Kick-off: two-player boxing game

Our customer runs amusement halls and seaside arcades. He owns his machines, empties them and pays for every repair. He wants a coin-operated boxing game with two robot boxers in a glazed ring, one player at each end and spectators in front. We will build 200 a year.

**Play**
- Each player moves his boxer forwards, back and sideways, and throws either fist, all with one hand control. A punch takes no more than 20 N of finger effort, and a blocked fist must bend nothing.
- A clean blow to the chin puts a boxer on his back. A US 25-cent coin (24.26 mm across, 1.75 mm thick) lets the loser stand him up once. A nickel (21.21 mm) must not.
- Many pitches have no socket, so play needs no electricity.

**Size**
- Floor space 1.3 x 0.6 m with the controls at their outermost; height under 2.05 m; no more than 110 kg.
- Grips between 800 and 1150 mm above the ground, for children and adults.

**Abuse and safety**
- Players shove and lean. A grip takes 300 N, inwards or downwards, without damage, and the machine stays standing.
- Moving grips leave the 25 mm finger gap of ISO 13854 to the cabinet. Hands cannot reach the boxers, and broken glazing must not cut.
- Halls are covered but unheated, and the grips are handled all day.

**Upkeep**
- The cash is locked away, with room for 2,000 coins between visits.
- The customer's mechanic works on site with hand tools. He must reach the boxers without taking out glass.

We are amusement-machine builders with a small foundry and a joinery. There will be no dies or moulds for this job, and final assembly is two fitters at a bench.

## Design

**One hand, four motions, no socket**

Each player has to advance, steer and throw two fists with one hand. The fall and the rise must come from springs and from his own push. I give him a pistol with two triggers, which sticks out of the end wall and carries his boxer on a carriage under the ring floor.

Steering could be a cross slide or a pivot. The pivot stands 61 mm inside the wall, and the swing is 11 degrees one way and 14 the other. With the fall hinge 219 mm ahead of the pivot at full advance, the boxer sweeps 219 x (sin 11° + sin 14°) = 95 mm. The 26 mm barrel then needs a wall window only 62 mm wide. A cross slide with the same sweep would need 121 mm, and a second set of guides. A sliding shield closes what is left of the window beside the barrel.

The advance is 55 mm, on two 12 mm hardened rods. Plain bushes lose here. The two pairs of bushes are 53 mm apart and the grip is 352 mm from the front pair, so a lean P loads the pairs with 6.6 P and 5.6 P. At a friction of 0.15 that drags with 1.84 P, and a hand resting with 50 N would cost 92 N of push. I use four linear ball bushes.

**When somebody leans on it**

Ball bushes run freely but are weak. With 300 N down on the grip, each rear bush would carry 300 x 352 / 53 / 2 = 996 N, against a rating of 410 N. Spreading them further apart is no way out, because the carriage already comes within a few millimetres of mid-ring. So I mill the barrel's underside flat and clamp a greased brass strip 0.1 mm below it, inside the wall. A lean closes the gap and the strip takes most of the load. I estimate about 370 N on the worst bush, still to be tested. The strip has slots for its bolts, so the fitter sets it with a feeler gauge.

A 300 N shove inwards ends on leather buffers. The grip is about 90 mm below the rods, which gives 300 x 90 / 53 / 2 = 255 N a bush.

The swivel is grey iron. The carriage is ductile iron, because it clamps the hinge pin with slit lugs that must bend; I estimate about 300 MPa in them, to be tested, and grey iron would crack.

**Fists**

Cables to the shoulders would have to cross the fall hinge. I run two 3 mm rods up the left leg instead, and their caps only rest on levers in the carriage. When the boxer falls the caps leave the levers, and he cannot punch. A lift of 2 x 7.5 x sin 40° = 9.6 mm turns a shoulder crank through 80 degrees.

At full pull the trigger's own spring gives about 7.7 N and the link about 8.3 N, both at 15 mm from the pivot. A finger 37 mm out feels some 6.5 N before friction. Each link is in two parts with a spring between them, held at 65 N. It gives 7 mm, and the trigger's eye travels 6.9 mm, so a blocked fist takes up the whole pull.

**Down, and up again for a quarter**

A hinge under the toes would let his weight throw him, but his heels would then swing down into the carriage. I put the hinge behind the heels, where his weight holds him forward and a spring has to throw him. It pulls 16 N at 30 mm, or 0.48 N m, against about 0.27 N m from 0.8 kg some 35 mm ahead of the hinge. Half way down it passes dead centre, and from there it helps to lift him.

A hardened pawl hooks over a roller on his toe. Pushing the chin pin in by 4 mm rocks a bell crank, which drives a rod 2.3 mm down the right leg and tips the pawl off.

For the rise, a separate coin mechanism that unlocks a lever would work, but the coin itself can be the missing link. The reset link carries a pin 21.5 mm above a ledge in the barrel. A nickel passes under it; a quarter overlaps it by 2.8 mm and is caught between the pin and a fixed finger. As the pistol goes forward the link is held back, and a tail under the left boot turns him upright. That takes 20 x (sin 35° + sin 50°) = 26.8 mm, complete at about 44.5 mm of the stroke. By then the coin has been carried off the ledge, so it buys one rise only. It rolls out through the barrel into a chute and the cash box.

**Making 200**

The larger pieces of a player's side are each needed 400 times a year, which suits sand casting with 1.5 degrees of draft and 1.5 mm of stock on machined faces. Bodies and arms are aluminium A356, boots ductile iron, and the pistol nickel-plated iron for damp hands. Each body is split down the middle, because rods, cranks and bell crank go in while it lies open. Links and levers are laser-cut steel with holes made in a jig. Shafts are turned and springs coiled.

The cabinet is joinery: oak legs, plywood panels, beech sills and posts. Steel bars on two angles carry the pivots, so the distance between the two pivots does not depend on the panels. The legs stand on two laser-cut steel runners, 8 mm thick, one under the front pair and one under the rear pair, screwed on from below. Ball bushes, dowels, locks, hinges and the 5 mm toughened glass are bought. There are no cables or hoses.

The fitters build swivel, carriage and pistol as one unit on the bench and lower it onto a dowel in the bed. The boxers follow through the floor openings. Their hinge pins go in from the side before the long sills are glued on. Posts, glass and roof come last.

For service the backdrop is a locked door. It lifts 8.4 mm out of a 7 mm groove, and its foot swings out at the back. The works below are reached through the cash door.

**Check against the brief**

- Floor space is met at about 1,180 x 532 mm with both pistols drawn back, and height at 1,829 mm. Mass is an estimated 91 kg, to be weighed. The grips lie between about 916 and 1,016 mm: met.
- One-handed play without electricity is met. Punch effort is met on paper at about 7 N, with friction to be tested. For a blocked fist the travel is met, with 7 mm of give for 6.9. The spring then passes 65 + 6.9 x 6.5 = 110 N, or some 82 N on an arm rod that buckles at about 280 N, but the bending of crank pin and shaft must be worked out before release.
- The knockdown, and that no other jolt causes it, is to be tested. One rise for a quarter is met by the sizes. A nickel has 0.3 mm to spare under the pin, but only 0.1 mm when the reset link lies low in its way, so that is to be tested. If one catches, the pin must sit higher, for which the quarter's overlap leaves room.
- The 300 N lean is to be tested at the ball bushes, and the strip must be reset as it wears. The 300 N shove puts 255 N on a bush from the middle of the grip, but 300 x 144 / 53 / 2 = 408 N from its lower end, so it is to be tested too.
- Standing firm is met by the weight, but not yet shown for the runners' screws. A 300 N shove at the middle of the grip, 970 mm up, gives 291 N m, and on bare legs the weight, 85 kg without the runners, would resist with 85 x 9.81 x 0.362 = 302 N m. At the top of the grip, 1,016 mm up, the shove gives 305 N m, and the near legs would begin to lift. So the low, rounded steel runners reach 190 mm further out at each end of the machine, for 91 x 9.81 x 0.552 = 493 N m, and still end 36 mm short of the grips when the pistols are drawn back. Beyond a pistol pushed fully forward they stand out 19 mm. With all the weight on two of their ends, 446 N x 190 mm = 85 N m bends each 45 x 8 mm runner with about 180 MPa, and its steel yields at 355. The two screws in each leg's end grain, 11 and 34 mm from its edge, would alone see up to 85,000 x 34 / (11² + 34²) = 2,260 N: their hold must be calculated, or bolted angles replace them. A 300 N lean downwards acts at most 36 mm beyond the runners, for 11 N m against the same 493.
- The finger gap is met. With a barrel 7 mm shorter, the trigger guard would stop 25 mm from the wall when straight, but only 21 mm at full steer. The longer barrel sets guard, triggers and grip all further out, for 21 + 7 x cos 14° = 27.8 mm, with something over for the strip's bolt heads and rough castings. It costs 14 mm of floor length over the two pistols, and gives a lean 7 / 345 = 2% more leverage.
- Toughened glass on three sides, the locked backdrop and the shields keep hands out, and the glass breaks into small blunt pieces: met.
- The cash is behind a locked door: met. Its box holds 5.9 litres, some 4,400 loosely heaped quarters: met by volume, with the heaping to be tested.
- The boxers are reached with hand tools and without touching glass: met. Drawing a hinge pin once the long sills are glued on is cramped, and is to be tested.
- For unheated halls the iron castings are painted or plated, but bright steel pieces depend on oil: to be tested.

Three more weak spots stay open, and the customer has yet to be asked about them. A sideways pull of 410 x 106 / 352 = 123 N on a grip brings a ball bush to its rating, so the grips are no handles for dragging the machine, and if players pull harder, a side stop at the wall must spare the bushes. A player who turns back just before the latch drops loses his coin. A smaller coin is swallowed, with no return. If the customer refuses these two, the ledge must hold the coin until the latch drops, and the barrel needs a return for small coins.

design.py (build123d, millimetres) builds the pieces and their assembly, and ends with product, the parts list, where each made piece names the folder of its shop programs. Its other words: bodies: what moves as one, the first standing still; joins: how the copies of a body hold; joints: a tree, each at 0 in the pose drawn; stops: copies that meet at the end of a range; loops: pins that close a linkage; followers: pushed along until they touch; springs: their two ends; order: each copy with the way it comes from, and how far; show: about six seconds of the product at work; yearly: how many are made in a year; spec: the ratings, loads, sizes and flows of such a product; drives: what moves each axis; tools: tool points with their payload. Part 1 of 4:

FILE: design.py
"""Coin-operated boxing game for two players, wholly mechanical.

Each player's pistol steers and advances a carriage under the ring floor. Two triggers lift rods in the boxer's left
leg, which throw his arms; a spring in each trigger's link gives when the fist is blocked. A blow on the chin pin
pushes a rod down his right leg and tips the pawl off a roller on his toe; a spring throws him on his back. A coin in
his pistol holds the reset link while the pistol goes forward, and he stands up again; a smaller coin passes under the
link's pin and does nothing. Once he is up the coin falls, whichever way the pistol moves; it rolls along the barrel, and
drops into the chute when the pistol is drawn back.
"""

import functools
import math
from bisect import bisect
from itertools import accumulate
from types import SimpleNamespace

from build123d import *


def sin(degrees):
    return math.sin(math.radians(degrees))


def cos(degrees):
    return math.cos(math.radians(degrees))


def polar(radius, degrees, centre=(0, 0)):
    return centre[0] + radius * cos(degrees), centre[1] + radius * sin(degrees)


def bearing(point, centre=(0, 0)):
    return math.degrees(math.atan2(point[1] - centre[1], point[0] - centre[0]))


def turned(point, degrees, centre=(0, 0)):
    return polar(math.dist(point, centre), bearing(point, centre) + degrees, centre)


LEFT, RIGHT = 1, -1
DRAFT = 1.5
STOCK = 1.5  # on machined faces of castings
PRESS = 0.03  # a knurled pin or a bush is larger than its hole by this
DOWEL_PRESS = 0.02  # for a bought dowel in steel; it comes off the reamer
PLAY = 0.04  # a running pin is smaller than its hole by this
BOND = 0.03  # room for retaining compound round a dowel in iron or brass, which a press fit would split

# ---- Cabinet and ring: x between the players, heights from the top of the ring floor
RING = 1100  # the ring floor above the ground
HEIGHT, HALF_LENGTH, HALF_DEPTH = 1829, 362, 266
FLOOR_X, FLOOR_Y, FLOOR_T = 322, 250, 2
OPENING_NEAR, OPENING_BOW, OPENING_FAR, OPENING_Y = 22, 14, 157, 90
FLOOR_SCREWS = [(x, y) for x in (-313, 313) for y in (-200, 0, 200)]
REST_X, REST_L, REST_W, REST_H, REST_WALL = 256, 68, 23, 16, 4.5
REST_STRIP = (10, 66, 2)
SILL_BOTTOM, SILL_TOP, SILL_W, SIDE_LEDGE, LONG_LEDGE = -18, 17, 16, 304, 236
GROOVE_W, GROOVE_DEEP, GROOVE_IN = 6.2, 7, 8  # GROOVE_IN: its middle from the outside
GLASS_T, FELT_L, FELT_W, FELT_T = 5, 460, 6, 2  # each edge of a pane is bedded on a strip of felt
POST_X, POST_Y = 316, 232  # where the two wings of a corner post end
CASE_TOP, ROOF_T = 480, 25
SIGN_W, SIGN_T, SIGN_SHOULDER, SIGN_FOOT, SIGN_Y = 620, 12, 130, 10, -200
# The backdrop is the service door: unlocked, it lifts into a deep groove of the roof and comes out at the back
BACKDROP_T, LIFT_GROOVE, BACK_LOCK_DOWN = 6, (6.8, 15), 36.5
CARD, CARD_Z, CARD_T, TACK_IN = (314, 78), 71, 0.5, 6
SIDE_CARD, SIDE_CARD_AT = (152, 53), (-10, 54)
ROPE_D, ROPE_X, ROPE_Y, ROPE_BEND, ROPE_HEIGHTS = 6.4, 335, 238, 5, (79, 148)
EYE_X, EYE_BORE, EYE_WIRE, EYE_THREAD = 327, 7, 2.5, 8
LEG, PANEL_T, PANEL_IN, PANEL_FOOT, HOUSING, WOOD_FIT = 45, 18, 6, 90, 10, 0.2
RUNNER_REACH, RUNNER_T, RUNNER_R, LEG_SCREWS = 190, 8, 20, [(11, 34), (34, 11)]  # RUNNER_REACH: beyond the legs; LEG_SCREWS: from a leg's outer corner
SHELF_HEIGHTS, SHELF_HOUSING = (120, 545), 6  # undersides above the ground
DOOR_W, DOOR_H, DOOR_Z, DOOR_GAP, DOOR_R = 340, 330, 735, 2, 8
HINGE_SPAN, LOCK_IN = 220, 25
DOOR_LUG, DOOR_LUG_LAP, DOOR_LUG_SCREWS = (40, 260, 2), 10, [(29, z) for z in (-80, 0, 80)]
NOTCH_W, NOTCH_BOTTOM = 96, -195  # where a pistol and its chute pass the end panel
DOWEL_D, DOWEL_L, DOWEL_IN_SILL = 8, 25, 11
END_DOWELS, CORNER_DOWELS, CORNER_DOWEL_Z, POST_DOWELS = (-150, 150), (330, 350), -9, (334, 354)
RAIL, RAIL_WALL, RAIL_HALF, RAIL_SCREWS = 40, 4, 315, (-260, -90, 90, 260)
BED_TOP, BED_T, BED_W, BED_HALF, BED_BOLT_Y = -146, 10, 40, 238, 220
WALL_PLATE_W, WALL_PLATE_BOTTOM, WALL_PLATE_T, WINDOW_W = 210, -220, 2, 62
WINDOW_BOTTOM = -92.5
WALL_BOLTS, BOLT_SQUARE = [(y, z) for y in (-95, 95) for z in (-45, -200)], 5.4  # square holes for carriage bolts DIN 603 M5
SHIELD_W, SHIELD_T, SHIELD_BOTTOM, SHIELD_NOTCH, SHIELD_TRAVEL, SHIELD_ROOM = 136, 1.5, -108, (29, -94), 16, 0.5
# A pistol that is leant on comes down on a brass strip behind the shield, which spares its ball bushes
WEAR_L, WEAR_H, WEAR_T, WEAR_GAP, WEAR_SETTING = 68, 50, 6, 0.1, 2  # WEAR_GAP: under the belly; WEAR_SETTING: each way in its slots
WEAR_BOLTS, WEAR_SQUARE, WEAR_SLOT = [(y, -129) for y in (-24, 24)], 6.5, (8, 6.6)  # for carriage bolts DIN 603 M6; the slot: centres, width
TIN = 1  # sheet of chutes and cash box
CHUTE_W, CHUTE_H, CHUTE_L, CHUTE_SLOPE, CHUTE_TOP = 76, 35, 325, 45, -167
CASH_BOX, HEM_L, HEM_R, BATTEN = (280, 200, 110), 8, 0.8, (20, 300, 15)

# ---- A player's unit: x forward from the steering axis with the pistol drawn back, heights from the ring floor
PIVOT_X = 295  # from the middle of the ring
STEER, STROKE, FALL, PUNCH, CHIN_TRAVEL = (-11, 14), 55, 85, 80, 4
OVERTRAVEL = 1  # degrees past upright, so that the pawl always drops in
LANDINGS = (88.4, 85.1)  # far forward he lands on the floor sheet, further back on the rubber rest
FALL_STOP = 90.5  # the stop pin lies beyond both, and takes no blow
ARM_SAG = 5.4  # degrees from hanging on the foot lever to the lower stop, just short of the elbow's screw; the link's spring catches the arm within them
ARM_TOP = 82  # a thrown arm flies on to its stop pin, 5 degrees before its crank would touch the yoke's wall
HINGE_X, HINGE_Z = 164, -11
GUIDE_D, GUIDE_Y, GUIDE_Z, GUIDE_PIN_IN = 12, 24, -40, 8.5
GUIDE_BUSH, GUIDE_BUSH_PROUD = (12, 21, 30), 1  # linear ball bush LM12UU; its end takes the buffer
BOOT_BUSH, PIVOT_BUSH, PIVOT_FLANGE = (8, 12, 10), (16, 22, 16), (28, 3)
BUFFER_D, BUFFER_T = 21, 3
SWIVEL_X, SWIVEL_POST, SWIVEL_FLOOR, SWIVEL_FOOT = (24, 107), (22, 29), (-110, -99), -139
SWIVEL_HUB_R, STEER_PIN_X, STEER_PIN = 16, 45, (8, 40)
POST_COLLAR, POST_PIN_X, POST_PIN = 30, -11, (4, 12)  # a dowel in the bed holds the pivot post against its nut
FINGER, GATE, FINGER_T, FINGER_Y = (-57.5, -48, 5), (-27, -69, 6), 1.5, -0.4  # the coin finger's prongs: heel or tip, middle, height
FINGER_ROOT, FINGER_PLAY, SHOE_TOE, SHOE_RAMP = 40, 0.4, 30, 20  # the shoe's toe ends so many degrees short of the coin's lowest point
FINGER_SCREWS, FINGER_SCREW_Z, FINGER_RIB = (57, 74), -90, ((52, 79), 9, -80)
FLAT_T, LEVER_T, CRANK_T = 2, 3, 2.5  # steel of links, levers and cranks

# the pistol
MUZZLE, BARREL_TOP, BARREL_BOTTOM, BELLY, BELLY_REAR, PISTOL_HALF, PISTOL_EDGE = -34, -22, -77, -91, -153, 13, 5
PISTOL_OUTLINE = [(MUZZLE, BELLY - STOCK, 7), (MUZZLE, BARREL_TOP, 7), (-228, BARREL_TOP, 25), (-274, -58, 9), (-261, -84, 25), (-298, -178, 12), (-248, -184, 10),
                  (-227, -118, 40), (-224, BARREL_BOTTOM, 4), (BELLY_REAR, BARREL_BOTTOM, 4), (BELLY_REAR, BELLY - STOCK, 7)]  # x, z, corner radius
BELLY_FLAT = (BELLY_REAR + 6, MUZZLE)  # milled parallel to the guide rods, to run over the wear strip
GRIP_HOLLOW, GRIP_HOLLOW_DEEP = [(-232, -54, 6), (-256, -58, 6), (-252, -88, 12), (-277, -154, 6), (-249, -156, 6), (-235, -116, 20)], 8
GUARD_FRONT, GUARD_REAR, GUARD_BOTTOM, GUARD_R, GUARD_BAR, GUARD_HALF = -150, -243, -140, 28, 6, 5  # it stops 32 short of the wall, and over 27 at full steer
SOCKET_L, SOCKET_W, SOCKET_OUT = 17, 21, 34
PISTOL_SCREWS = [(-44, -58), (-158, -34), (-230, -39), (-270, -168)]
COIN_D, COIN_T, COIN_WAY, COIN_DEEP = 24.26, 1.75, 25, 2.3  # US 25-cent coin
# The coin rolls on a ledge. The pin stands higher above it than a nickel (21.21) is across, so only a quarter meets it.
COIN_FLOOR, COIN_SLOT_X, COIN_GAUGE, COIN_PIN_X, COIN_PIN = -54.5, -80.5, 21.5, -95.5, (4, 4)
# He is upright after 44.5 of the stroke, with the coin beyond the ledge's end. The shoe leaves the ledge from 47, so the reset spring gives 3.4.
COIN_LEDGE, COIN_TURN, RESET_GIVE = -104.5, 20, 5
COIN_RAMP, COIN_LIP, COIN_ROOF, COIN_LEAD = (-145, -79.9), (-58, -87.6), -62, 4  # the lip is inside the cabinet at every advance
COIN_BEVEL = 0.8  # on the edges that a falling coin crosses
RESET_Y, RESET_BLADE, RESET_BAR, RESET_FORK = 0.2, (-40.8, -26.8), (-39.5, -29.5), (-6, 8)
# Link and fork overlap, with a spring in a window of both. It holds 33 N, and rises steeply enough to lift him against pulled triggers.
RESET_SPRING = dict(wire=1.6, outer=14.3, active_coils=4, free_length=23, fitted_length=19)
RESET_LAP, RESET_WINDOW, RESET_GUIDES = (26, 96), (62, -28.5), (40, 88)  # with the boxer down
TRIGGER_AT, TRIGGER_ARM, TRIGGER_TAIL, TRIGGER_W, BLADE_W = (-196, -54), 15, 15, 6, 7
# the middle lines of the two blades, from the pivot at half pull: one for the first finger and one for the second
TRIGGER_BLADES = {LEFT: [[(0, -15), (3.5, -20), (5, -26)], [(5, -26), (0.5, -37), (6, -47)]],
                  RIGHT: [[(0, -15), (-12, -28), (-14, -42)], [(-14, -42), (-10.5, -47), (-5, -50)], [(-5, -50), (-8.5, -60), (-2, -70)]]}
TRIGGER_ROOM = [(-179, -84, 0), (-179, -58, 6), (-185, -46, 0), (-185, -31, 4), (-208, -31, 6), (-220, -44, 6), (-220, -84, 0)]
TRIGGER_PIN, TRIGGER_STOP, TRIGGER_STOP_R, TRIGGER_POCKET, TRIGGER_BOSS = (8, 20), (4, 20), 15, 5.7, 3
TRIGGER_PIN_ROOM, TRIGGER_STOP_SLOT = 0.5, 0.6  # beyond each end of the two pins; between the centres of the stop's slot
LINK_H, LINK_Y, LINK_PIN_D, LINK_EYE_D, LINK_WAY, LINK_HEAD_WAY = 9, 5.7, 4, 5, 8.3, 9.8
TRIGGER_SPRING = dict(wire=0.6, outer=5.8, active_coils=13, free_length=28, fitted_length=24)
# The link and its end overlap, with a spring in a window of both, too short to buckle. It holds 65 N, and passes on 110 N at most.
LINK_SPRING = dict(wire=1.7, outer=14.7, active_coils=6, free_length=34, fitted_length=24)
LINK_WIDE, LINK_FORK, LINK_WINDOW, LINK_GUIDE, LINK_GIVE, LINK_SLOT, LINK_NOSE = 22, 12, -38, -72, (-7, 1), 5.3, (2.5, 10)  # from the lever's eye

# ---- The carriage: x forward and z up from the fall hinge
SHAFT_D, COLLAR_D, COLLAR_L, HUB_R, HUB_L = 8, 17, 4.9, 9, 11
CARRIAGE_REAR, CARRIAGE_BOTTOM, CARRIAGE_WEB, RIB_TOP, RIB_Y = -54, -40, 6, -16, (12, 18)
CARRIAGE_SOCKET, SOCKET_SCREW_X, PEDESTAL_SCREW_Z = 20, -47, -17
FLANGE_END, FLANGE_OUT, FLANGE_T = 25, 28, 4.5  # along the foot of the left side
PAD_IN, PAD_OUT, PEDESTAL_R, LUG_END, LUG_TOP, LUG_SCREW_X, SLIT = 10.6, 20.7, 9.5, -21, 4, -15, 1
LUG_T, LUG_ROOT_R = 6, 3  # a clamp's lug above its slit, and its blend into the pedestal
FRONT, FRONT_R = (58, -28), 10  # the shaft of foot levers and pawl
STOP_PIN_AT, STOP_PIN = (21, -3.5), (6, 16)
RESET_GUIDE = (16, -22)  # length, top
LEVER_Y, LEVER_ARM, LEVER_NOSE_R, LEVER_NOSE_X = 4, 30, 4, 1.1
LEVER_RAMP = (8, 1)  # length, end radius: the rod's cap rides up it onto the nose if he rises against a pulled trigger
# The pawl hooks over a roller on the toe. Its face leans open by less than friction holds, so 2 to 3 N on the chin trip it
CATCH, ROLLER, CATCH_PIN, CATCH_HEAD, TOE_FLAT = (51.5, -0.5), (10, 3.6), (3, 9), (5, 0.9), (-31, 12)  # the flat: y, top
PAWL_LAP, PAWL_LEAN, PAWL_NECK, PAWL_TOP, PAWL_TAIL, PAWL_SWING = 1.2, 2, 7.5, 10.3, (69, -31), 11
PAWL_Y = TOE_FLAT[0] - 0.1 - ROLLER[1] / 2
TAB_X, TAB_TOP, TAB_L, TAB_BEND = (34, 39), -32.5, 12, 4.5  # the pawl's tab, under the release rod
TAB_LASH = 0.3  # set by the release sleeve's thread
HORN_END = (65, -71)  # short of the ring's middle, so that the two sides never clash; the throw spring lies lower for it
HORN_T, HORN_DOWEL_AT, HORN_DOWEL, THROW_Y = 8, (64.5, -35.5), (3, 20), -59
POST_D, POST_NECK, POST_THREAD = 7, 4, (5, 7.5)
# It throws him with 0.2 N m more than his weight holds, passes dead centre half way down, and then helps to lift him.
# The lengths of both hooked springs are measured inside their hooks.
THROW_SPRING = dict(wire=1, outer=10.5, active_coils=30, free_length=48, initial_tension=3)
PAWL_SPRING = dict(wire=0.6, outer=5.5, active_coils=28, free_length=30, initial_tension=1.5)

# ---- The boxer: x forward, y to his left, z up from the fall hinge
BOXER_Y = -10  # his seam from the middle of the carriage
# z, back, front, half width, fullness
TRUNK = [(68, 23, 43, 12, 2.2), (75, 14, 47, 20, 2.3), (84, 9, 49, 24, 2.5), (94, 8.5, 50, 25, 2.5), (104, 11, 50, 24, 2.6),
         (112, 13, 51, 23.5, 2.6), (122, 13.5, 54, 24.5, 2.6), (134, 14, 58, 26.5, 2.7), (146, 15, 60.5, 28, 2.9),
         (156, 17.5, 61, 28.5, 3), (163, 21, 60, 27.5, 3), (168, 25, 58, 23.5, 2.7), (171, 28, 56, 17, 2.3),
         (175, 31, 55, 13.5, 2.1), (184, 35, 54, 11, 2)]
CHEST = [(90, 21, 44, 15, 2.5), (94, 13, 46, 20.5, 2.6), (104, 14, 47, 21, 2.7), (112, 16, 48, 20.5, 2.7), (122, 16.5, 51, 21.5, 2.7),
         (134, 17, 55, 23.5, 2.8), (146, 18, 57.5, 25, 3), (156, 20.5, 58, 25.5, 3.1), (162, 24, 57, 24.5, 3.1),
         (166, 27, 55.5, 21.5, 2.8), (168.5, 30, 54, 14, 2.4), (173, 34, 52, 10, 2.1), (186, 37, 53, 8, 2)]
HEAD = [(171, 50, 57, 3, 2), (172.5, 42, 61.5, 9, 2), (177, 33.5, 65, 13.5, 2.1), (183, 30.5, 66.5, 16.5, 2.2), (190, 29, 67.5, 18, 2.3),
        (198, 28.5, 68.5, 18.5, 2.3), (204, 30.5, 67.5, 17.5, 2.3), (209, 34.5, 64.5, 14, 2.2), (212.5, 40.5, 60, 9, 2), (214, 47.5, 54, 3, 2)]
SKULL = [(179, 39, 56, 7, 2), (183, 34, 61, 13, 2.2), (190, 32, 62.5, 15, 2.3), (198, 31.5, 62.5, 15.5, 2.3), (203, 33.5, 62.5, 14.5, 2.3),
         (207, 37, 61, 11.5, 2.2), (210, 43, 57, 6, 2), (210.8, 48, 53, 2.5, 2)]
NOSE = [(184.5, 63, 67, 2, 2), (186.5, 62, 70, 4, 2), (190, 62, 70.5, 3.5, 2), (195, 63, 69.5, 2.5, 2), (200, 63, 67, 1.5, 2)]
# z, back, front, half width, fullness, middle across
LEGS = {RIGHT: [(28, 32, 52, 10, 2, -14), (38, 31.5, 52.5, 10.3, 2, -14), (46, 32, 55, 10.5, 2, -14), (53, 33, 57.5, 10.5, 2.1, -14),
                (61, 29, 56.5, 11.2, 2.1, -14), (69, 22, 54.5, 12.3, 2.1, -14), (77, 17.5, 53.5, 13, 2.2, -14), (87, 16, 51.5, 12.8, 2.2, -13.5),
                (97, 19, 45, 9.5, 2.1, -12), (104, 25, 39, 5, 2, -11)],
        LEFT: [(23, 14.5, 35.5, 9.6, 2, 10), (36, 16.5, 38, 9.7, 2, 10.2), (45, 18.5, 41.5, 10.3, 2, 11), (55, 22.5, 47.5, 10.5, 2.1, 11.5),
               (64, 24, 50.5, 11.3, 2.2, 12.2), (72, 20.5, 50.5, 12.4, 2.2, 13.2), (80, 17, 49.5, 12.9, 2.2, 13.8), (88, 16, 47.5, 12.6, 2.2, 13.6),
               (97, 19, 44, 9.5, 2.1, 12), (104, 25, 39, 5, 2, 11)]}
HEMS, HEM_PROUD = {RIGHT: (66, 71), LEFT: (70, 75)}, 0.8
EAR_AT, EAR_Y, EAR_R, EAR_ROLL = (48, 195), 17.6, 3.5, 2.1
EYE_AT, EYE_HOLLOW = (71.6, 9.5, 195), 6.5
MOUTH_Z, MOUTH_X, MOUTH_R = 182, 66.4, 0.9
SHOULDER, SHOULDER_PAD_R, SHOULDER_FACE, SHOULDER_D = (45, 156), 13.5, 30.5, 6
BEARING_FACE, BEARING_SPOT = {LEFT: 19.5, RIGHT: 18}, {LEFT: 22, RIGHT: 17}  # inner ends of the shoulder bearings
SHOULDER_BUSH, SHOULDER_BOSS_R, LONG_BUSH_NOSE = (6, 10, 10), 7.5, 8
ARM_STOP, ARM_STOP_AT, ARM_STOP_OUT, ARM_STOP_WAY = (4, 10), (9.2, 35), 3.2, (4.4, 3.4)  # a dowel in the arm, and its groove in the shoulder
BOSS_R, NECK, NECK_SEAT, HIP, HIP_SEAT = 5, (46, 173.5), 9, (29.5, 85), 24
NECK_SPOT, HIP_SPOT, SHIN_SPOT = 7.5, 9, 6
SLEEVE_D, SLEEVE_L, SLEEVE_SEAT, LEVER_RECESS, LEVER_RECESS_R, NOTCH, CHIN_POCKET_DEEP = 6, 8, 4.2, 1.45, 6.5, 3.4, 3.7
STUD, STUD_L, STUD_FOOT, STUD_BOSS = (30, 123.5), 45, 16, 17
CHIN, CHIN_SLOPE, CHIN_D, CHIN_OUT = (64.5, 176), 38, 5, 7.5
CHIN_COLLAR, CHIN_COLLAR_D, CHIN_END, CHIN_NOSE_R = (3.5, 5.5), 7, 13, 2.5
RELEASE_NOSE, RELEASE_NOSE_R = (38.8, 174.5), 1.5  # of the bell crank, which bears on the release button in its own plane
ROD_D, ROD_HOLE, LEG_HOLE, ROD_X, ROD_LEAN, ROD_THREAD = 3, 3.3, 3.6, 21, 10, 5
CAP_D, CAP_L, LEFT_SOLE = 6.5, 12, 6
ROD_SPRING = dict(wire=0.5, outer=6.6, active_coils=11, free_length=32, fitted_length=26)
CRANK_R, CRANK_PIN, KEEPER, YOKE_W, YOKE_X, YOKE_BELOW, YOKE_ABOVE = 7.5, (2.5, 8), (2, 8), 5, (-3, 5), 11, 5
RELEASE_X, RELEASE_SLEEVE, RELEASE_LUG = 38, (6, 22), (128, 134)
BUTTON_T, BUTTON_W, BUTTON_H, BUTTON_LUG = 5, 6, 12, ((30, NECK[0]), (167.5, 173))  # the release button, and its guide in the neck
RELEASE_SPRING = dict(wire=0.3, outer=5, active_coils=12, free_length=38)
BOOT_TOP, SHIN_SCREW_UP, SHIN_SEAT, RIGHT_ANKLE = 30, 6.5, 9.5, (42, -14)
# A boot's spigot is bedded in epoxy, which sets while the hinge pin holds both boots in line
SPIGOT_D, SPIGOT_L, SPIGOT_PLAY = 14, 13, 0.25
SPUR_T, THROW_KNEE, THROW_TAIL = 6, (31, -130), (33, -95)  # the right boot's tail is bent round the stop pin
RESET_TAIL, RESET_BACK, RESET_PIN = 20, 50, (4, 8)  # the left boot's tail points back by so many degrees when he stands
RIGHT_BOOT = [(-1, 32.5, 49, 7, 2), (8, 32, 50, 8.3, 2), (18, 32.5, 50.5, 9, 2), (BOOT_TOP + STOCK, 32, 52, 10, 2)]
RIGHT_FOOT = [(29.5, -2, 5, 3, 2.5), (31.5, -5, 9, 6.5, 3), (40, -5.5, 11, 8.8, 3.5), (48, -5.5, 8, 9, 3.5), (54, -5, 5, 7.5, 3), (57, -3.5, 3, 3.5, 2.5)]
RIGHT_SPUR = [(-42, -6, 0), (-12, -6, 2), (-4, -2, 0), (-4, 27, 0), (-20, 14, 30), (-42, 7.5, 0)]  # x, z, corner radius
LEFT_SPUR = [(-19, -9, 0), (-10, 7.5, 0), (-5, 8, 0), (-5, 24, 0), (-15, 12, 10), (-25, 2, 0)]
LEFT_BOOT = [(9, -8.5, 7.5, 7, 2), (15, -9.5, 8.5, 8.5, 2), (22, -10, 9.5, 9.2, 2), (BOOT_TOP + STOCK, -10.3, 10.3, 9.7, 2)]
LEFT_FOOT = [(-11.5, 8, 13, 3, 2.5), (-9.5, 5, 17, 7, 3), (0, 4, 19, 9.3, 3.5), (8, 4, 16.5, 9.2, 3.5), (14, 5, 13.5, 7.5, 3), (17, 6.5, 12, 3.5, 2.5)]

# an arm, in its own plane, which leans out at the elbow: x forward and y up from the shoulder
ARM_Y, ARM_SPLAY, ARM_FACE = 36, 16, 30.7
CUFF, FOREARM_SLOPE, FOREARM_L, FOREARM_D = (8, -38), -29, 18, 13.4
# x, y, half depth, half width, the way on
ARM = [(1.5, 13.3, 2.5, 1.8, -90), (1.5, 11.5, 7, 5, -90), (1.5, 7, 11.5, 8, -90), (1.5, 0, 13.4, 9.4, -92), (0.5, -10, 11.5, 9, -98),
       (-1.3, -18, 9, 8.1, -98), (-2.4, -24.5, 8, 7.8, -90), (-1.5, -30.5, 8.4, 8, -62), (2.8, -34.9, 7.6, 7.3, -36),
       *[(*polar(along, FOREARM_SLOPE, CUFF), FOREARM_D / 2, FOREARM_D / 2, FOREARM_SLOPE) for along in (0, 8, FOREARM_L + STOCK)]]
TIP_D, TIP_L, TIP_SHANK, SPLIT_PIN_AT = 10, 23, (6, 10), 28
SLEEVE_OUT, SLEEVE_BORE, SLEEVE_END = (17.5, 15.5), (14.4, 10.2), 35.5
ARM_PIN_Y, SHAFT_END = 35.5, 44.5

POSES = [dict(turn=0, steer=-2.5, advance=STROKE, fall=0, arms={RIGHT: 0, LEFT: 0}),
         dict(turn=180, steer=-2.5, advance=21, fall=FALL, arms={RIGHT: 9, LEFT: 24})]


# ======================================================================== forms that several pieces use

ON_FLOOR = (Align.CENTER, Align.CENTER, Align.MIN)
HANGING = (Align.CENTER, Align.CENTER, Align.MAX)
UPRIGHT = Plane((0, 0, 0), x_dir=(0, 0, 1), z_dir=(0, 1, 0))  # rows rise along z, and are deep along x
LENGTHWAYS = Plane.XZ  # rows run along x, and are deep along z


def section(low, high, half, n, side=0):
    """An outline across x, from low to high along y and half wide along z. n: 2 an ellipse, 4 nearly square. Both halves have draft."""
    middle, reach, lean, edges = (low + high) / 2, (high - low) / 2, 2 * math.tan(math.radians(DRAFT)) * half, []
    turns = [k * math.pi / 200 for k in range(201)]
    rise = [math.sin(t) ** (2 / n) if 0 < k < 200 else 0 for k, t in enumerate(turns)]
    for way in [side] if side else [1, -1]:
        fine = [Vector(0, middle + (reach - lean * r * (1 - r)) * math.copysign(abs(math.cos(t)) ** (2 / n), math.cos(t)), way * half * r)
                for t, r in zip(turns, rise)]
        run = [0, *accumulate((b - a).length for a, b in zip(fine, fine[1:]))]
        spots = [(bisect(run, s := run[-1] * k / 10) - 1, s) for k in range(1, 10)]
        points = [fine[0], *(fine[i] + (fine[i + 1] - fine[i]) * ((s - run[i]) / (run[i + 1] - run[i])) for i, s in spots), fine[-1]]
        ends = [Vector(0, -lean, out * way * half).normalized() * (run[-1] / 10) for out in (1, -1)]
        edges.append(Edge.make_spline(points, ends, parameters=list(range(11)), scale=False))
    return Wire([*edges, Edge.make_line((0, low, 0), (0, high, 0))] if side else edges)


def even(rows, count):
    """Rows at even steps, on curves that pass through the given ones and never overshoot them."""
    steps = [math.hypot(b[0] - a[0], max(abs(v - u) for u, v in zip(a[1:4], b[1:4]))) for a, b in zip(rows, rows[1:])]
    rates = [[(v - u) / h for u, v in zip(a, b)] for a, b, h in zip(rows, rows[1:], steps)]
    slopes = [rates[0], *([2 * p * q / (p + q) if p * q > 0 else 0 for p, q in zip(a, b)] for a, b in zip(rates, rates[1:])), rates[-1]]
    out = []
    for i in range(count):
        s, k = i * sum(steps) / (count - 1), 0
        while k < len(steps) - 1 and s > steps[k]:
            s, k = s - steps[k], k + 1
        t, h = s / steps[k], steps[k]
        out.append([(1 + 2 * t) * (1 - t) ** 2 * a + t * (1 - t) ** 2 * h * p + t * t * (3 - 2 * t) * b + t * t * (t - 1) * h * q
                    for a, b, p, q in zip(rows[k], rows[k + 1], slopes[k], slopes[k + 1])])
    return out


def flowing(rows, side=0, across=0, at=UPRIGHT):
    """A smooth solid through rows of (along, low, high, half width, fullness[, middle across]); side gives one half of it."""
    rows = even([(*row, across)[:6] for row in rows], 2 * len(rows))
    return Solid.make_loft([section(low, high, half, n, side).moved(at.location * Pos(along, 0, middle)) for along, low, high, half, n, middle in rows])


def aimed(origin, way):
    """A place whose z axis points that way."""
    return Plane(origin, z_dir=way).location


def boss(x, z, radius, y0, y1, taper=DRAFT):
    """A drafted round boss along y, of that radius at y1."""
    height = abs(y1 - y0)
    return Solid.make_cone(radius + height * math.tan(math.radians(taper)), radius, height, Plane((x, y0, z), z_dir=(0, y1 - y0, 0)))


def bore(at, along, d, depth, point=True):
    """A drilled hole, with the drill's point beyond its depth."""
    with BuildPart() as hole:
        with BuildSketch(Plane.XZ):
            Polygon((0, 0), (d / 2, 0), (d / 2, depth), (0, depth + 0.3 * d * point), align=None)
        revolve(axis=Axis.Z)
    return hole.part.moved(aimed(at, along))


def hole(at, along, d, depth, **how):
    """One entry of a piece's list of holes. how: tap and tap_depth, ream, countersink."""
    return dict(at=[*at], along=[*along], d=d, depth=depth, **how)


def drilled(holes):
    """The room that these holes take; threads are plain, at their major diameter."""
    rooms = []
    for h in holes:
        rooms.append(bore(h["at"], h["along"], h.get("ream", h["d"]), h["depth"]))
        if "tap" in h:
            rooms.append(bore(h["at"], h["along"], h["tap"], h["tap_depth"], point=False))
        if "countersink" in h:
            rooms.append(Solid.make_cone(h["countersink"] / 2, 0, h["countersink"] / 2, Plane(h["at"], z_dir=h["along"])))
    return rooms


def reamed(at, along, d, depth):
    return hole(at, along, round(d - 0.2, 1), depth, ream=d)


def tapped(at, along, d, depth, **how):
    pitch = PITCH[d]
    return hole(at, along, round(d - pitch, 1), depth + 3 * pitch, tap=d, tap_depth=depth, **how)


def rounded_outline(corners):
    """A face through corners (x, y, radius)."""
    with BuildSketch() as outline:
        Polygon(*[c[:2] for c in corners[:: 1 if signed_area(corners) > 0 else -1]], align=None)
        for x, y, radius in corners:
            if radius:
                fillet(outline.vertices().sort_by_distance((x, y, 0))[0], radius)
    return outline.sketch


def signed_area(corners):
    return sum(a[0] * b[1] - a[1] * b[0] for a, b in zip(corners, [*corners[1:], corners[0]])) / 2


def arm_outline(a, ra, b, rb):
    """Two round ends joined by their tangents."""
    way, spread = bearing(b, a), math.degrees(math.acos((ra - rb) / math.dist(a, b)))
    with BuildSketch() as outline:
        with BuildLine():
            ThreePointArc(polar(ra, way + spread, a), polar(ra, way + 180, a), polar(ra, way - spread, a))
            Line(polar(ra, way - spread, a), polar(rb, way - spread, b))
            ThreePointArc(polar(rb, way - spread, b), polar(rb, way, b), polar(rb, way + spread, b))
            Line(polar(rb, way + spread, b), polar(ra, way + spread, a))
        make_face()
    return outline.sketch


def drafted(corners, plane, height):
    """A prism on corners (x, y, radius) that narrows away from its plane, as a pattern must."""
    lose, turn, top = abs(height) * math.tan(math.radians(DRAFT)), math.copysign(90, signed_area(corners)), []
    for a, b, c in zip([corners[-1], *corners], corners, [*corners[1:], corners[0]]):
        bend = (bearing(c, b) - bearing(b, a) + 180) % 360 - 180
        radius = b[2] and b[2] - math.copysign(lose, bend * turn)
        top.append((*polar(lose / cos(bend / 2), bearing(b, a) + bend / 2 + turn, b), radius))
    return between(rounded_outline(corners), rounded_outline(top), plane, height)


def drafted_arm(a, ra, b, rb, plane, height):
    lose = abs(height) * math.tan(math.radians(DRAFT))
    return between(arm_outline(a, ra, b, rb), arm_outline(a, ra - lose, b, rb - lose), plane, height)


def between(foot, top, plane, height):
    return Solid.make_loft([foot.wire().moved(plane.location), top.wire().moved(plane.offset(height).location)], ruled=True)


def arc_slot(radius, start, end, width):
    """A curved slot about the origin."""
    with BuildSketch() as slot:
        SlotArc(Edge.make_three_point_arc(*[polar(radius, a) for a in (start, (start + end) / 2, end)]), width)
    return slot.sketch


def half_section(outside, inside=None):
    """The half section of a turned piece in the xz plane, from its outside (r, z) and its bore, both rising."""
    back = inside[::-1] if inside else [(0, outside[-1][1]), (0, outside[0][1])]
    corners = [*outside, *back]
    with BuildSketch(Plane.XZ) as half:
        Polygon(*[c for c, d in zip(corners, [corners[-1], *corners]) if c != d], align=None)
    return half.sketch


def stepped(start, *steps, lead=0.4):
    """The outside (r, z) of a turned piece from its steps (diameter, length), chamfered at both ends."""
    points, z = [], start
    for d, length in steps:
        points += [(d / 2, z), (d / 2, z := z + length)]
    (r0, z0), (r1, z1) = points[0], points[-1]
    return [(r0 - lead, z0), (r0, z0 + lead), *points[1:-1], (r1, z1 - lead), (r1 - lead, z1)]


def grooves(d, width, starts):
    """The room of grooves, turned down to d."""
    with BuildPart() as rings:
        with BuildSketch(Plane.XZ):
            with Locations(*[(d / 2, z) for z in starts]):
                Rectangle(10, width, align=Align.MIN)
        revolve(axis=Axis.Z)
    return rings.part


def block(xs, ys, zs):
    """The box between these limits."""
    return Solid.make_box(*(abs(b - a) for a, b in (xs, ys, zs)), Plane([min(v) for v in (xs, ys, zs)]))


def oblong(xs, ys, radius=0):
    """Corners of the rectangle between these limits."""
    return [(xs[0], ys[0], radius), (xs[1], ys[0], radius), (xs[1], ys[1], radius), (xs[0], ys[1], radius)]


def slot(a, b, width):
    """A straight slot between two centres."""
    return arm_outline(a, width / 2, b, width / 2)


PITCH = {3: 0.5, 4: 0.7, 5: 0.8, 6: 1, 12: 1.75}
UP, DOWN = (0, 0, 1), (0, 0, -1)


# ======================================================================== the boxer

ROD_FRAME = Pos(ROD_X, -BOXER_Y, 0) * Rot(0, ROD_LEAN, 0)  # z along the arm rods, midway between them
ANKLES = {LEFT: ROD_FRAME, RIGHT: Pos(*RIGHT_ANKLE, 0)}
CHIN_FRAME = Pos(CHIN[0], 0, CHIN[1]) * Rot(0, CHIN_SLOPE - 90, 0)  # z along the chin pin, into the head


def at(place, point=(0, 0, 0)):
    return tuple(round(v, 4) for v in (place * Pos(*point)).position)


def way(place, direction):
    return tuple(round(v, 6) for v in (place * Pos(*direction)).position - place.position)


def in_rod_frame(point):
    """x and z, across and along the arm rods, of a point of the boxer's side view."""
    return turned((point[0] - ROD_X, point[1]), ROD_LEAN)


def from_rod_frame(point):
    x, z = turned(point, -ROD_LEAN)
    return x + ROD_X, z


def on_seam(point):
    return point[0], 0, point[1]


def along_chin(along, aside=0):
    return polar(aside, 90 - CHIN_SLOPE, polar(along, 180 - CHIN_SLOPE, CHIN))


def rod_places(side):
    """x and y of the rods in that leg, from the ankle's middle."""
    return [(0, -LEVER_Y), (0, LEVER_Y)] if side == LEFT else [(RELEASE_X - RIGHT_ANKLE[0], 0)]


def chin_pocket():
    """The room in which the chin pin's collar travels, as corners (x, z, radius)."""
    half, ends = CHIN_COLLAR_D / 2 + 1.1, (CHIN_COLLAR[0], CHIN_COLLAR[1] + CHIN_TRAVEL)
    return [(*along_chin(along, aside), 1.05) for along, aside in ((ends[0], -half), (ends[0], half), (ends[1], half), (ends[1], -half))]


def button_way():
    """The groove in each half in which the release button slides."""
    return slot((RELEASE_X, BUTTON_LUG[1][0] - 2), (RELEASE_X, RELEASE_NOSE[1]), BUTTON_T + 0.2)


def arm_stop_way():
    """The groove in the shoulder's pad; the arm's dowel meets both its ends."""
    (radius, start), wide = ARM_STOP_AT, ARM_STOP_WAY[0]
    play = math.degrees((wide - ARM_STOP[0]) / 2 / radius)
    return Pos(*SHOULDER) * arc_slot(radius, start - ARM_SAG + play, start + ARM_TOP - play, wide)


def hem_rows(side):
    """The hem of the trunks, which stands a little proud of the thigh."""
    low, high = HEMS[side]
    thigh = [row for row in even(LEGS[side], 120) if low <= row[0] <= high]
    return [(z, back - HEM_PROUD, front + HEM_PROUD, half + HEM_PROUD, n, middle) for z, back, front, half, n, middle in (thigh[0], thigh[-1])]


@functools.cache
def body_outside(side):
    """Half of head and trunk, with ear, nose and one leg."""
    with BuildPart() as skin:
        add(flowing(TRUNK, side))
        add(flowing(HEAD, side))
        add(flowing(NOSE, side))
        add(flowing(LEGS[side]))
        add(flowing(hem_rows(side)))
        add(boss(*SHOULDER, SHOULDER_PAD_R, side * 12, side * (SHOULDER_FACE + STOCK)))
        with Locations(aimed((EAR_AT[0], side * EAR_Y, EAR_AT[1]), (0, side, 0))):
            Torus(EAR_R, EAR_ROLL)
        with Locations(aimed((EYE_AT[0], side * EYE_AT[1], EYE_AT[2]), (0, 0, 1))):
            Sphere(EYE_HOLLOW, mode=Mode.SUBTRACT)
        add(boss(MOUTH_X, MOUTH_Z, MOUTH_R, side * 8, -side), mode=Mode.SUBTRACT)
    return skin.part


@functools.cache
def body_room(side):
    """The hollow of a half, less its bosses."""
    with BuildPart() as room:
        add(flowing(CHEST, side))
        add(flowing(SKULL, side))
        add(boss(*SHOULDER, SHOULDER_BOSS_R, side * 32, side * (BEARING_FACE[side] - STOCK)), mode=Mode.SUBTRACT)
        add(boss(*NECK, BOSS_R, side * 20, -side), mode=Mode.SUBTRACT)
        add(boss(*STUD, BOSS_R, side * 32, side * STUD_BOSS), mode=Mode.SUBTRACT)
        with Locations(CHIN_FRAME * Pos(0, 0, -2)):  # the jaw, which guides the chin pin
            Box(12, 40, CHIN_END + 0.5, align=ON_FLOOR, mode=Mode.SUBTRACT)
        add(block(BUTTON_LUG[0], (0, side * 22), BUTTON_LUG[1]), mode=Mode.SUBTRACT)  # the guide of the release button
        if side == RIGHT:  # the seat of the release spring
            with Locations((RELEASE_X, -20, RELEASE_LUG[0])):
                Box(10, 20, RELEASE_LUG[1] - RELEASE_LUG[0], align=ON_FLOOR, mode=Mode.SUBTRACT)
    return room.part


def with_seam_stock(shape, side):
    with BuildPart() as stocked:
        add(shape)
        extrude([face for face in shape.faces().filter_by(Plane.XZ) if abs(face.center().Y) < 0.01], STOCK, dir=(0, -side, 0))
    return stocked.part


@functools.cache
def body_casting(side):
    with BuildPart() as casting:
        add(body_outside(side))
        add(body_room(side), mode=Mode.SUBTRACT)
    return casting.part


def body_holes(side):
    ankle, out, inward = ANKLES[side], (0, side, 0), (0, -side, 0)
    holes = [hole(at(ankle, (x, y, BOOT_TOP + SPIGOT_L)), way(ankle, UP), LEG_HOLE, 50) for x, y in rod_places(side)]
    holes.append(hole(at(ankle, (SHIN_SEAT + 3, 0, BOOT_TOP + SHIN_SCREW_UP)), way(ankle, (-1, 0, 0)), 3.6, 7))
    holes.append(tapped((STUD[0], side * 26, STUD[1]), inward, 4, 12))
    holes.append(reamed((SHOULDER[0], side * BEARING_FACE[side], SHOULDER[1]), out, SHOULDER_BUSH[1], 16))
    if side == LEFT:
        holes += [tapped((NECK[0], 0, NECK[1]), out, 4, 17), tapped((HIP[0], 0, HIP[1]), out, 4, 15)]
    else:
        holes += [hole((x, 0, z), out, 4.3, 28) for x, z in (NECK, HIP)]
    return holes


def body_half(side):
    out, inward = (0, side, 0), (0, -side, 0)
    with BuildPart() as half:
        add(body_casting(side))
        # the shoulder bearing, faced at both ends
        add(bore((SHOULDER[0], side * SHOULDER_FACE, SHOULDER[1]), out, 32, 5, point=False), mode=Mode.SUBTRACT)
        add(bore((SHOULDER[0], side * BEARING_FACE[side], SHOULDER[1]), inward, BEARING_SPOT[side], 25, point=False), mode=Mode.SUBTRACT)
        with BuildSketch(Plane.XZ.offset(-side * SHOULDER_FACE)):
            add(arm_stop_way())
        extrude(amount=side * ARM_STOP_WAY[1], mode=Mode.SUBTRACT)
        with BuildSketch(Plane.XZ):
            add(button_way())
        extrude(amount=BUTTON_W / 2 + 0.2, both=True, mode=Mode.SUBTRACT)
        # seats of the two sleeves that locate the halves, and room for the bell crank
        for x, z in (NECK, HIP):
            add(bore((x, 0, z), out, SLEEVE_D, SLEEVE_SEAT, point=False), mode=Mode.SUBTRACT)
        add(bore((NECK[0], 0, NECK[1]), out, 2 * LEVER_RECESS_R, LEVER_RECESS, point=False), mode=Mode.SUBTRACT)
        # the way of the chin pin and of its collar
        with Locations(CHIN_FRAME * Pos(0, 0, -5)):
            Cylinder(CHIN_D / 2, CHIN_END + 6, align=ON_FLOOR, mode=Mode.SUBTRACT)
        with BuildSketch(Plane.XZ):
            add(rounded_outline(chin_pocket()))
        extrude(amount=CHIN_POCKET_DEEP, both=True, mode=Mode.SUBTRACT)
        # the end of the shin, with the socket for the boot and the seat of its screw
        with Locations(ANKLES[side] * Pos(0, 0, BOOT_TOP)):
            Box(40, 40, 20, align=HANGING, mode=Mode.SUBTRACT)
            Cylinder(SPIGOT_D / 2, SPIGOT_L + 0.5, align=ON_FLOOR, mode=Mode.SUBTRACT)
        add(bore(at(ANKLES[side], (SHIN_SEAT, 0, BOOT_TOP + SHIN_SCREW_UP)), way(ANKLES[side], (1, 0, 0)), SHIN_SPOT, 5, point=False), mode=Mode.SUBTRACT)
        if side == RIGHT:
            add(bore((NECK[0], -NECK_SEAT, NECK[1]), out, NECK_SPOT, 15, point=False), mode=Mode.SUBTRACT)
            add(bore((HIP[0], -HIP_SEAT, HIP[1]), out, HIP_SPOT, 10, point=False), mode=Mode.SUBTRACT)
            with Locations((RELEASE_X, RIGHT_ANKLE[1] + 2, RELEASE_LUG[0] - 1)):  # notch for the release rod
                Box(NOTCH, NOTCH + 4, 8, align=ON_FLOOR, mode=Mode.SUBTRACT)
        add(drilled(body_holes(side)), mode=Mode.SUBTRACT)
    return half.part


def make_left_body():
    return body_half(LEFT)


def make_right_body():
    return body_half(RIGHT)


FOREARM = Pos(*CUFF, 0) * Rot(0, 0, FOREARM_SLOPE) * Rot(0, 90, 0)  # z along the forearm, from the cuff


def arm_frame(side):
    """From the shoulder's middle, on the seam, to the arm's own plane."""
    return Pos(0, side * ARM_Y, 0) * Rot(90 + side * ARM_SPLAY, 0, 0)


@functools.cache
def arm_casting():
    """One pattern serves both arms."""
    return Solid.make_loft([section(-depth, depth, width, 2).moved(Pos(x, y, 0) * Rot(0, 0, heading)) for x, y, depth, width, heading in even(ARM, 26)])


def arm_holes(side):
    back, (x, z) = arm_frame(side).inverse(), polar(*ARM_STOP_AT)
    return [reamed(at(back, (0, side * ARM_FACE, 0)), way(back, (0, side, 0)), SHOULDER_D, 18),
            reamed(at(back, (x, side * ARM_FACE, z)), way(back, (0, side, 0)), ARM_STOP[0] - DOWEL_PRESS, ARM_STOP[1] - ARM_STOP_OUT + 0.6),
            hole(at(back, (-13, side * ARM_PIN_Y, 0)), way(back, (1, 0, 0)), 2, 20),
            reamed(at(FOREARM, (0, 0, FOREARM_L)), way(FOREARM, DOWN), TIP_SHANK[0], TIP_SHANK[1] + 2)]


def arm(side):
    with BuildPart() as limb:
        add(arm_casting())
        with Locations(arm_frame(side).inverse() * aimed((0, side * ARM_FACE, 0), (0, -side, 0))):
            Cylinder(25, 10, align=ON_FLOOR, mode=Mode.SUBTRACT)  # the face that runs on the shoulder
        with Locations(FOREARM * Pos(0, 0, FOREARM_L)):
            Cylinder(10, 5, align=ON_FLOOR, mode=Mode.SUBTRACT)  # the wrist
        add(drilled(arm_holes(side)), mode=Mode.SUBTRACT)
    return limb.part


def make_left_arm():
    return arm(LEFT)


def make_right_arm():
    return arm(RIGHT)


HORN_FACE = -PAD_OUT - HORN_T  # both spring posts seat in this plane


def on_right_boot(y):
    """From the middle of the carriage to that of the right boot."""
    return y - BOXER_Y - RIGHT_ANKLE[1]


def boot_sizes(side):
    """The hinge and the tail's end in the boot's own x and z, and the hub's two faces along y."""
    if side == LEFT:
        return in_rod_frame((0, 0)), in_rod_frame(polar(RESET_TAIL, -90 - RESET_BACK)), (-HUB_L / 2, HUB_L / 2)
    hinge, inner = (-RIGHT_ANKLE[0], 0), on_right_boot(-PAD_OUT - 0.3)
    return hinge, polar(*THROW_TAIL, hinge), (inner - HUB_L, inner)


def stop_way():
    """The way of the carriage's stop pin round the hinge, between the right boot's spur and its tail."""
    return math.hypot(*STOP_PIN_AT), bearing(STOP_PIN_AT) - FALL_STOP, bearing(STOP_PIN_AT) + OVERTRAVEL, STOP_PIN[0]

@functools.cache
def boot_casting(side):
    hinge, tail, hub = boot_sizes(side)
    shift = Pos(0 if side == LEFT else -RIGHT_ANKLE[0], 0, 0)
    with BuildPart() as boot:
        add(flowing(LEFT_BOOT if side == LEFT else RIGHT_BOOT).moved(shift))
        add(flowing(LEFT_FOOT if side == LEFT else RIGHT_FOOT, at=LENGTHWAYS).moved(shift))
        top, radius = BOOT_TOP + SPIGOT_L + STOCK, SPIGOT_D / 2 + STOCK
        revolve(half_section([(radius, BOOT_TOP), (radius, top - 0.5), (0.5, top + 0.5)]), Axis.Z)
        for y in (-SPUR_T / 2, SPUR_T / 2):  # the spur from heel to hinge
            add(drafted(RIGHT_SPUR if side == RIGHT else LEFT_SPUR, Plane.XZ, y))
        if side == LEFT:  # the tail
            add(drafted_arm(hinge, 6.5, tail, 4.5, Plane.XZ, -5))
        else:
            knee = polar(*THROW_KNEE, hinge)
            for y in (-SPUR_T / 2, SPUR_T / 2):
                add(drafted_arm(hinge, 6.5, knee, 5.6, Plane.XZ, y))
                add(drafted_arm(knee, 5.4, tail, 5.5, Plane.XZ, y))
            add(boss(*tail, 5.2, 0, on_right_boot(HORN_FACE) - STOCK))
        for y in (hub[0] - STOCK, hub[1] + STOCK):
            add(Solid.make_cone(HUB_R, HUB_R - abs(y) * math.tan(math.radians(DRAFT)), abs(y), Plane((hinge[0], 0, hinge[1]), z_dir=(0, y, 0))))
    return boot.part


def boot_holes(side):
    hinge, tail, hub = boot_sizes(side)
    holes = [hole((x, y, z), along, ROD_HOLE, 26) for x, y in rod_places(side)
             for z, along in ((BOOT_TOP + SPIGOT_L, DOWN), (LEFT_SOLE if side == LEFT else RIGHT_FOOT[2][1], UP))]
    holes.append(tapped((SPIGOT_D / 2, 0, BOOT_TOP + SHIN_SCREW_UP), (-1, 0, 0), 3, 5.5))
    holes.append(reamed((hinge[0], hub[0], hinge[1]), (0, 1, 0), BOOT_BUSH[1], HUB_L + 0.6))
    if side == LEFT:
        holes.append(reamed((tail[0], 5, tail[1]), (0, -1, 0), RESET_PIN[0] + BOND, 6))
    else:
        holes.append(tapped((tail[0], on_right_boot(HORN_FACE), tail[1]), (0, 1, 0), POST_THREAD[0], POST_THREAD[1] + 2))
        holes.append(reamed((CATCH[0] - RIGHT_ANKLE[0], on_right_boot(TOE_FLAT[0]), CATCH[1]), (0, 1, 0), CATCH_PIN[0], CATCH_PIN[1] + 1))
    return holes


def boot(side):
    hinge, tail, hub = boot_sizes(side)
    with BuildPart() as shoe:
        add(boot_casting(side))
        with Locations((0, 0, BOOT_TOP)):  # the spigot that goes into the shin
            Box(30, 30, 20, align=ON_FLOOR, mode=Mode.SUBTRACT)
        add(revolve(half_section(stepped(BOOT_TOP - 1, (SPIGOT_D - SPIGOT_PLAY, SPIGOT_L + 1), lead=0.5)), Axis.Z, mode=Mode.PRIVATE))
        for y, out in zip(hub, (-1, 1)):
            add(bore((hinge[0], y, hinge[1]), (0, out, 0), 2 * HUB_R + 2, 5, point=False), mode=Mode.SUBTRACT)
        if side == LEFT:  # the sole, on which the rod springs seat
            with Locations((4, 0, LEFT_SOLE)):
                Box(26, 24, 5, align=HANGING, mode=Mode.SUBTRACT)
        else:
            with BuildSketch(Plane.XZ):
                with Locations(hinge):
                    add(arc_slot(*stop_way()))
            extrude(amount=5, both=True, mode=Mode.SUBTRACT)
            add(bore((tail[0], on_right_boot(HORN_FACE), tail[1]), (0, -1, 0), 13, 5, point=False), mode=Mode.SUBTRACT)  # the seat of the spring post
            add(block((-20, 20), (-15, on_right_boot(TOE_FLAT[0])), (-10, TOE_FLAT[1])), mode=Mode.SUBTRACT)  # the flat beside the pawl
        add(drilled(boot_holes(side)), mode=Mode.SUBTRACT)
    return shoe.part


def make_left_boot():
    return boot(LEFT)


def make_right_boot():
    return boot(RIGHT)


CATCH_PIN_L = CATCH_PIN[1] + ROLLER[1] + 0.2


def catch_pin_outside(stock=0):
    return stepped(0, (CATCH_PIN[0] - PLAY + 2 * stock, CATCH_PIN_L), CATCH_HEAD, lead=0.25)


def roller_outside(stock=0):
    return stepped(0, (ROLLER[0] + 2 * stock, ROLLER[1]), lead=0.2 + stock)


def make_catch_pin():
    with BuildPart() as pin:
        revolve(half_section(catch_pin_outside()), Axis.Z)
    return pin.part


def make_catch_roller():
    with BuildPart() as roller:
        revolve(half_section(roller_outside()), Axis.Z)
        Hole(CATCH_PIN[0] / 2)
    return roller.part


# ---- what works the arms

SHOULDER_ON_RODS = in_rod_frame(SHOULDER)
YOKE_Z = SHOULDER_ON_RODS[1] - CRANK_R * sin(PUNCH / 2)  # the crank pin along the rods, at rest
CAP_TOP = LEFT_SOLE - ROD_SPRING["fitted_length"]
ARM_ROD_L = YOKE_Z - YOKE_BELOW - CAP_TOP + 2 * ROD_THREAD
CRANK_Y = {side: -BOXER_Y + side * (LEVER_Y + YOKE_W / 2 + 0.3 + CRANK_T / 2) for side in (LEFT, RIGHT)}
CRANK_SEAT, GREASE_WAIST = 4, (5.4, 12, [9])  # the right shaft is waisted to hold grease: diameter, length, start
YOKE_STEP, KEEPER_Z = (0.4, -CRANK_PIN[0] / 2), (CRANK_PIN[0] + KEEPER[0]) / 2 + 0.2  # the crank pin lies on the step, under the keeper


def rod_lift(angle):
    """How far an arm rod has risen when its arm is up by that angle."""
    return CRANK_R * (sin(angle - PUNCH / 2) + sin(PUNCH / 2))


def shaft_start(side):
    return CRANK_Y[side] - side * CRANK_T / 2


def shaft_outside(side):
    """From the crank outward. The right shaft reaches across the chest, because both rods are in the left leg."""
    return stepped(0, (CRANK_SEAT + PRESS, CRANK_T), (SHOULDER_D - PLAY, SHAFT_END - side * shaft_start(side) - CRANK_T), lead=0.3)


def shaft_holes(side):
    return [hole((-SHOULDER_D / 2, 0, ARM_PIN_Y - side * shaft_start(side)), (1, 0, 0), 2, SHOULDER_D + 1)]


def shoulder_shaft(side):
    with BuildPart() as shaft:
        revolve(half_section(shaft_outside(side)), Axis.Z)
        if side == RIGHT:
            add(grooves(*GREASE_WAIST), mode=Mode.SUBTRACT)
        add(drilled(shaft_holes(side)), mode=Mode.SUBTRACT)
    return shaft.part


def make_left_shaft():
    return shoulder_shaft(LEFT)


def make_right_shaft():
    return shoulder_shaft(RIGHT)


LONG_BUSH_Y, LONG_BUSH_SEAT = 0.2 - SHOULDER_FACE, SHOULDER_FACE - BEARING_FACE[RIGHT] - 0.5
LONG_BUSH_L = CRANK_Y[RIGHT] - CRANK_T / 2 - 0.2 - LONG_BUSH_Y
LONG_BUSH_OUTSIDE = stepped(0, (SHOULDER_BUSH[1] + PRESS, LONG_BUSH_SEAT), (LONG_BUSH_NOSE, LONG_BUSH_L - LONG_BUSH_SEAT), lead=0.3)


def make_long_bush():
    """It carries the right shaft across the chest, up to its crank."""
    with BuildPart() as bush:
        revolve(half_section(LONG_BUSH_OUTSIDE), Axis.Z)
        Hole(SHOULDER_D / 2)
    return bush.part


def plate_holes(thickness, *holes):
    """Reamed holes (centre, diameter) through a flat piece."""
    return [reamed((*centre, thickness), DOWN, d, thickness + 2) for centre, d in holes]


CRANK_HOLES = plate_holes(CRANK_T, ((0, 0), CRANK_SEAT), ((CRANK_R, 0), CRANK_PIN[0] - DOWEL_PRESS))


def make_crank():
    with BuildPart() as crank:
        extrude(arm_outline((0, 0), 4.7, (CRANK_R, 0), 2.6), CRANK_T)
        add(drilled(CRANK_HOLES), mode=Mode.SUBTRACT)
    return crank.part


YOKE_HOLES = [tapped((0, 0, -YOKE_BELOW), UP, ROD_D, ROD_THREAD + 1, countersink=3.6), reamed((YOKE_X[0], 0, KEEPER_Z), (1, 0, 0), KEEPER[0] + BOND, 5)]


def make_yoke():
    with BuildPart() as yoke:
        with Locations((YOKE_X[0], 0, -YOKE_BELOW)):
            Box(YOKE_X[1] - YOKE_X[0], YOKE_W, YOKE_BELOW + YOKE_ABOVE, align=(Align.MIN, Align.CENTER, Align.MIN))
        with Locations((YOKE_STEP[0], 0, YOKE_STEP[1])):
            Box(YOKE_X[1], YOKE_W, YOKE_BELOW, align=(Align.MIN, Align.CENTER, Align.MIN), mode=Mode.SUBTRACT)
        add(drilled(YOKE_HOLES), mode=Mode.SUBTRACT)
    return yoke.part


def make_arm_rod():
    with BuildPart() as rod:
        revolve(half_section(stepped(0, (ROD_D, ARM_ROD_L), lead=0.3)), Axis.Z)
    return rod.part


CAP_OUTSIDE, CAP_HOLES = stepped(-CAP_L, (CAP_D, CAP_L)), [tapped((0, 0, 0), DOWN, ROD_D, ROD_THREAD + 1)]


def make_rod_cap():
    with BuildPart() as cap:
        revolve(half_section(CAP_OUTSIDE), Axis.Z)
        add(drilled(CAP_HOLES), mode=Mode.SUBTRACT)
    return cap.part


def coil(spring):
    with BuildPart() as tube:
        with BuildSketch():
            Circle(spring["outer"] / 2)
            Circle(spring["outer"] / 2 - spring["wire"], mode=Mode.SUBTRACT)
        extrude(amount=spring["fitted_length"])
    return tube.part


PRESSED_ROD_SPRINGS = {side: dict(ROD_SPRING, fitted_length=ROD_SPRING["fitted_length"] - rod_lift(angle)) for side, angle in POSES[1]["arms"].items()}


def make_rod_spring():
    return coil(ROD_SPRING)


def make_pressed_rod_spring():
    return coil(PRESSED_ROD_SPRINGS[LEFT])


def make_lightly_pressed_rod_spring():
    return coil(PRESSED_ROD_SPRINGS[RIGHT])


TIP_OUTSIDE = stepped(FOREARM_L - TIP_SHANK[1], (TIP_SHANK[0] + PRESS, TIP_SHANK[1]), (TIP_D, TIP_L), lead=0.9)
SLEEVE_HOLES = [hole((0, -SLEEVE_OUT[1] / 2, SPLIT_PIN_AT), (0, 1, 0), 1.6, SLEEVE_OUT[1] + 1)]
TIP_HOLES = [hole((0, -TIP_D / 2, SPLIT_PIN_AT), (0, 1, 0), 1.6, TIP_D + 1)]
SLEEVE_OUTSIDE = [(SLEEVE_OUT[0] / 2, 0), (SLEEVE_OUT[0] / 2, FOREARM_L + 1), (SLEEVE_OUT[1] / 2, FOREARM_L + 3),
                  (SLEEVE_OUT[1] / 2, SLEEVE_END - 0.8), (SLEEVE_OUT[1] / 2 - 0.8, SLEEVE_END)]
SLEEVE_INSIDE = [(SLEEVE_BORE[0] / 2, 0), (SLEEVE_BORE[0] / 2, FOREARM_L), (SLEEVE_BORE[1] / 2, FOREARM_L), (SLEEVE_BORE[1] / 2, SLEEVE_END)]


def make_arm_tip():
    with BuildPart() as tip:
        revolve(half_section(TIP_OUTSIDE), Axis.Z)
        add(drilled(TIP_HOLES), mode=Mode.SUBTRACT)
    return tip.part


def make_arm_sleeve():
    with BuildPart() as sleeve:
        revolve(half_section(SLEEVE_OUTSIDE, SLEEVE_INSIDE), Axis.Z)
        add(drilled(SLEEVE_HOLES), mode=Mode.SUBTRACT)
    return sleeve.part


# ---- what a blow on the chin works

CHIN_NOSE = along_chin(CHIN_END + CHIN_NOSE_R)
CHIN_ARM = math.dist(CHIN_NOSE, NECK)
CHIN_REACH = CHIN_ARM * cos(bearing(CHIN_NOSE, NECK) - 180 + CHIN_SLOPE)
CHIN_SWING = math.degrees(math.asin((CHIN_REACH + CHIN_TRAVEL) / CHIN_ARM) - math.asin(CHIN_REACH / CHIN_ARM))
RELEASE_TRAVEL = RELEASE_NOSE[1] - turned(RELEASE_NOSE, CHIN_SWING, NECK)[1]
BUTTON_Z = RELEASE_NOSE[1] - RELEASE_NOSE_R - BUTTON_H
RELEASE_TOP = BUTTON_Z + ROD_THREAD
RELEASE_FOOT = TAB_TOP + TAB_LASH
RELEASE_ROD_L = RELEASE_TOP - RELEASE_FOOT - RELEASE_SLEEVE[1] + ROD_THREAD
RELEASE_SPRING["fitted_length"] = BUTTON_Z - RELEASE_LUG[1]
CHIN_PIN_OUTSIDE = stepped(-CHIN_OUT, (CHIN_D - 0.1, CHIN_OUT + CHIN_COLLAR[0]), (CHIN_COLLAR_D, CHIN_COLLAR[1] - CHIN_COLLAR[0]),
                           (CHIN_D - 0.1, CHIN_END - CHIN_COLLAR[1]), lead=0.6)
CHIN_LEVER_HOLES = plate_holes(CRANK_T, (NECK, SLEEVE_D))
DOWEL_SLEEVE_OUTSIDE, DOWEL_SLEEVE_BORE = stepped(-SLEEVE_L / 2, (SLEEVE_D - PLAY, SLEEVE_L), lead=0.3), 4.2
BUTTON_SEAM, BUTTON_HOLES = -RIGHT_ANKLE[1], [tapped((0, 0, 0), UP, ROD_D, ROD_THREAD + 1, countersink=3.6)]
GRIP_RINGS, GRIP_RING = (2, 4, 6), (1, 0.5)  # finger grooves of the release sleeve: places; width and depth
RELEASE_SLEEVE_OUTSIDE = stepped(0, RELEASE_SLEEVE)
RELEASE_SLEEVE_HOLES = [tapped((0, 0, RELEASE_SLEEVE[1]), DOWN, ROD_D, ROD_THREAD + 1)]
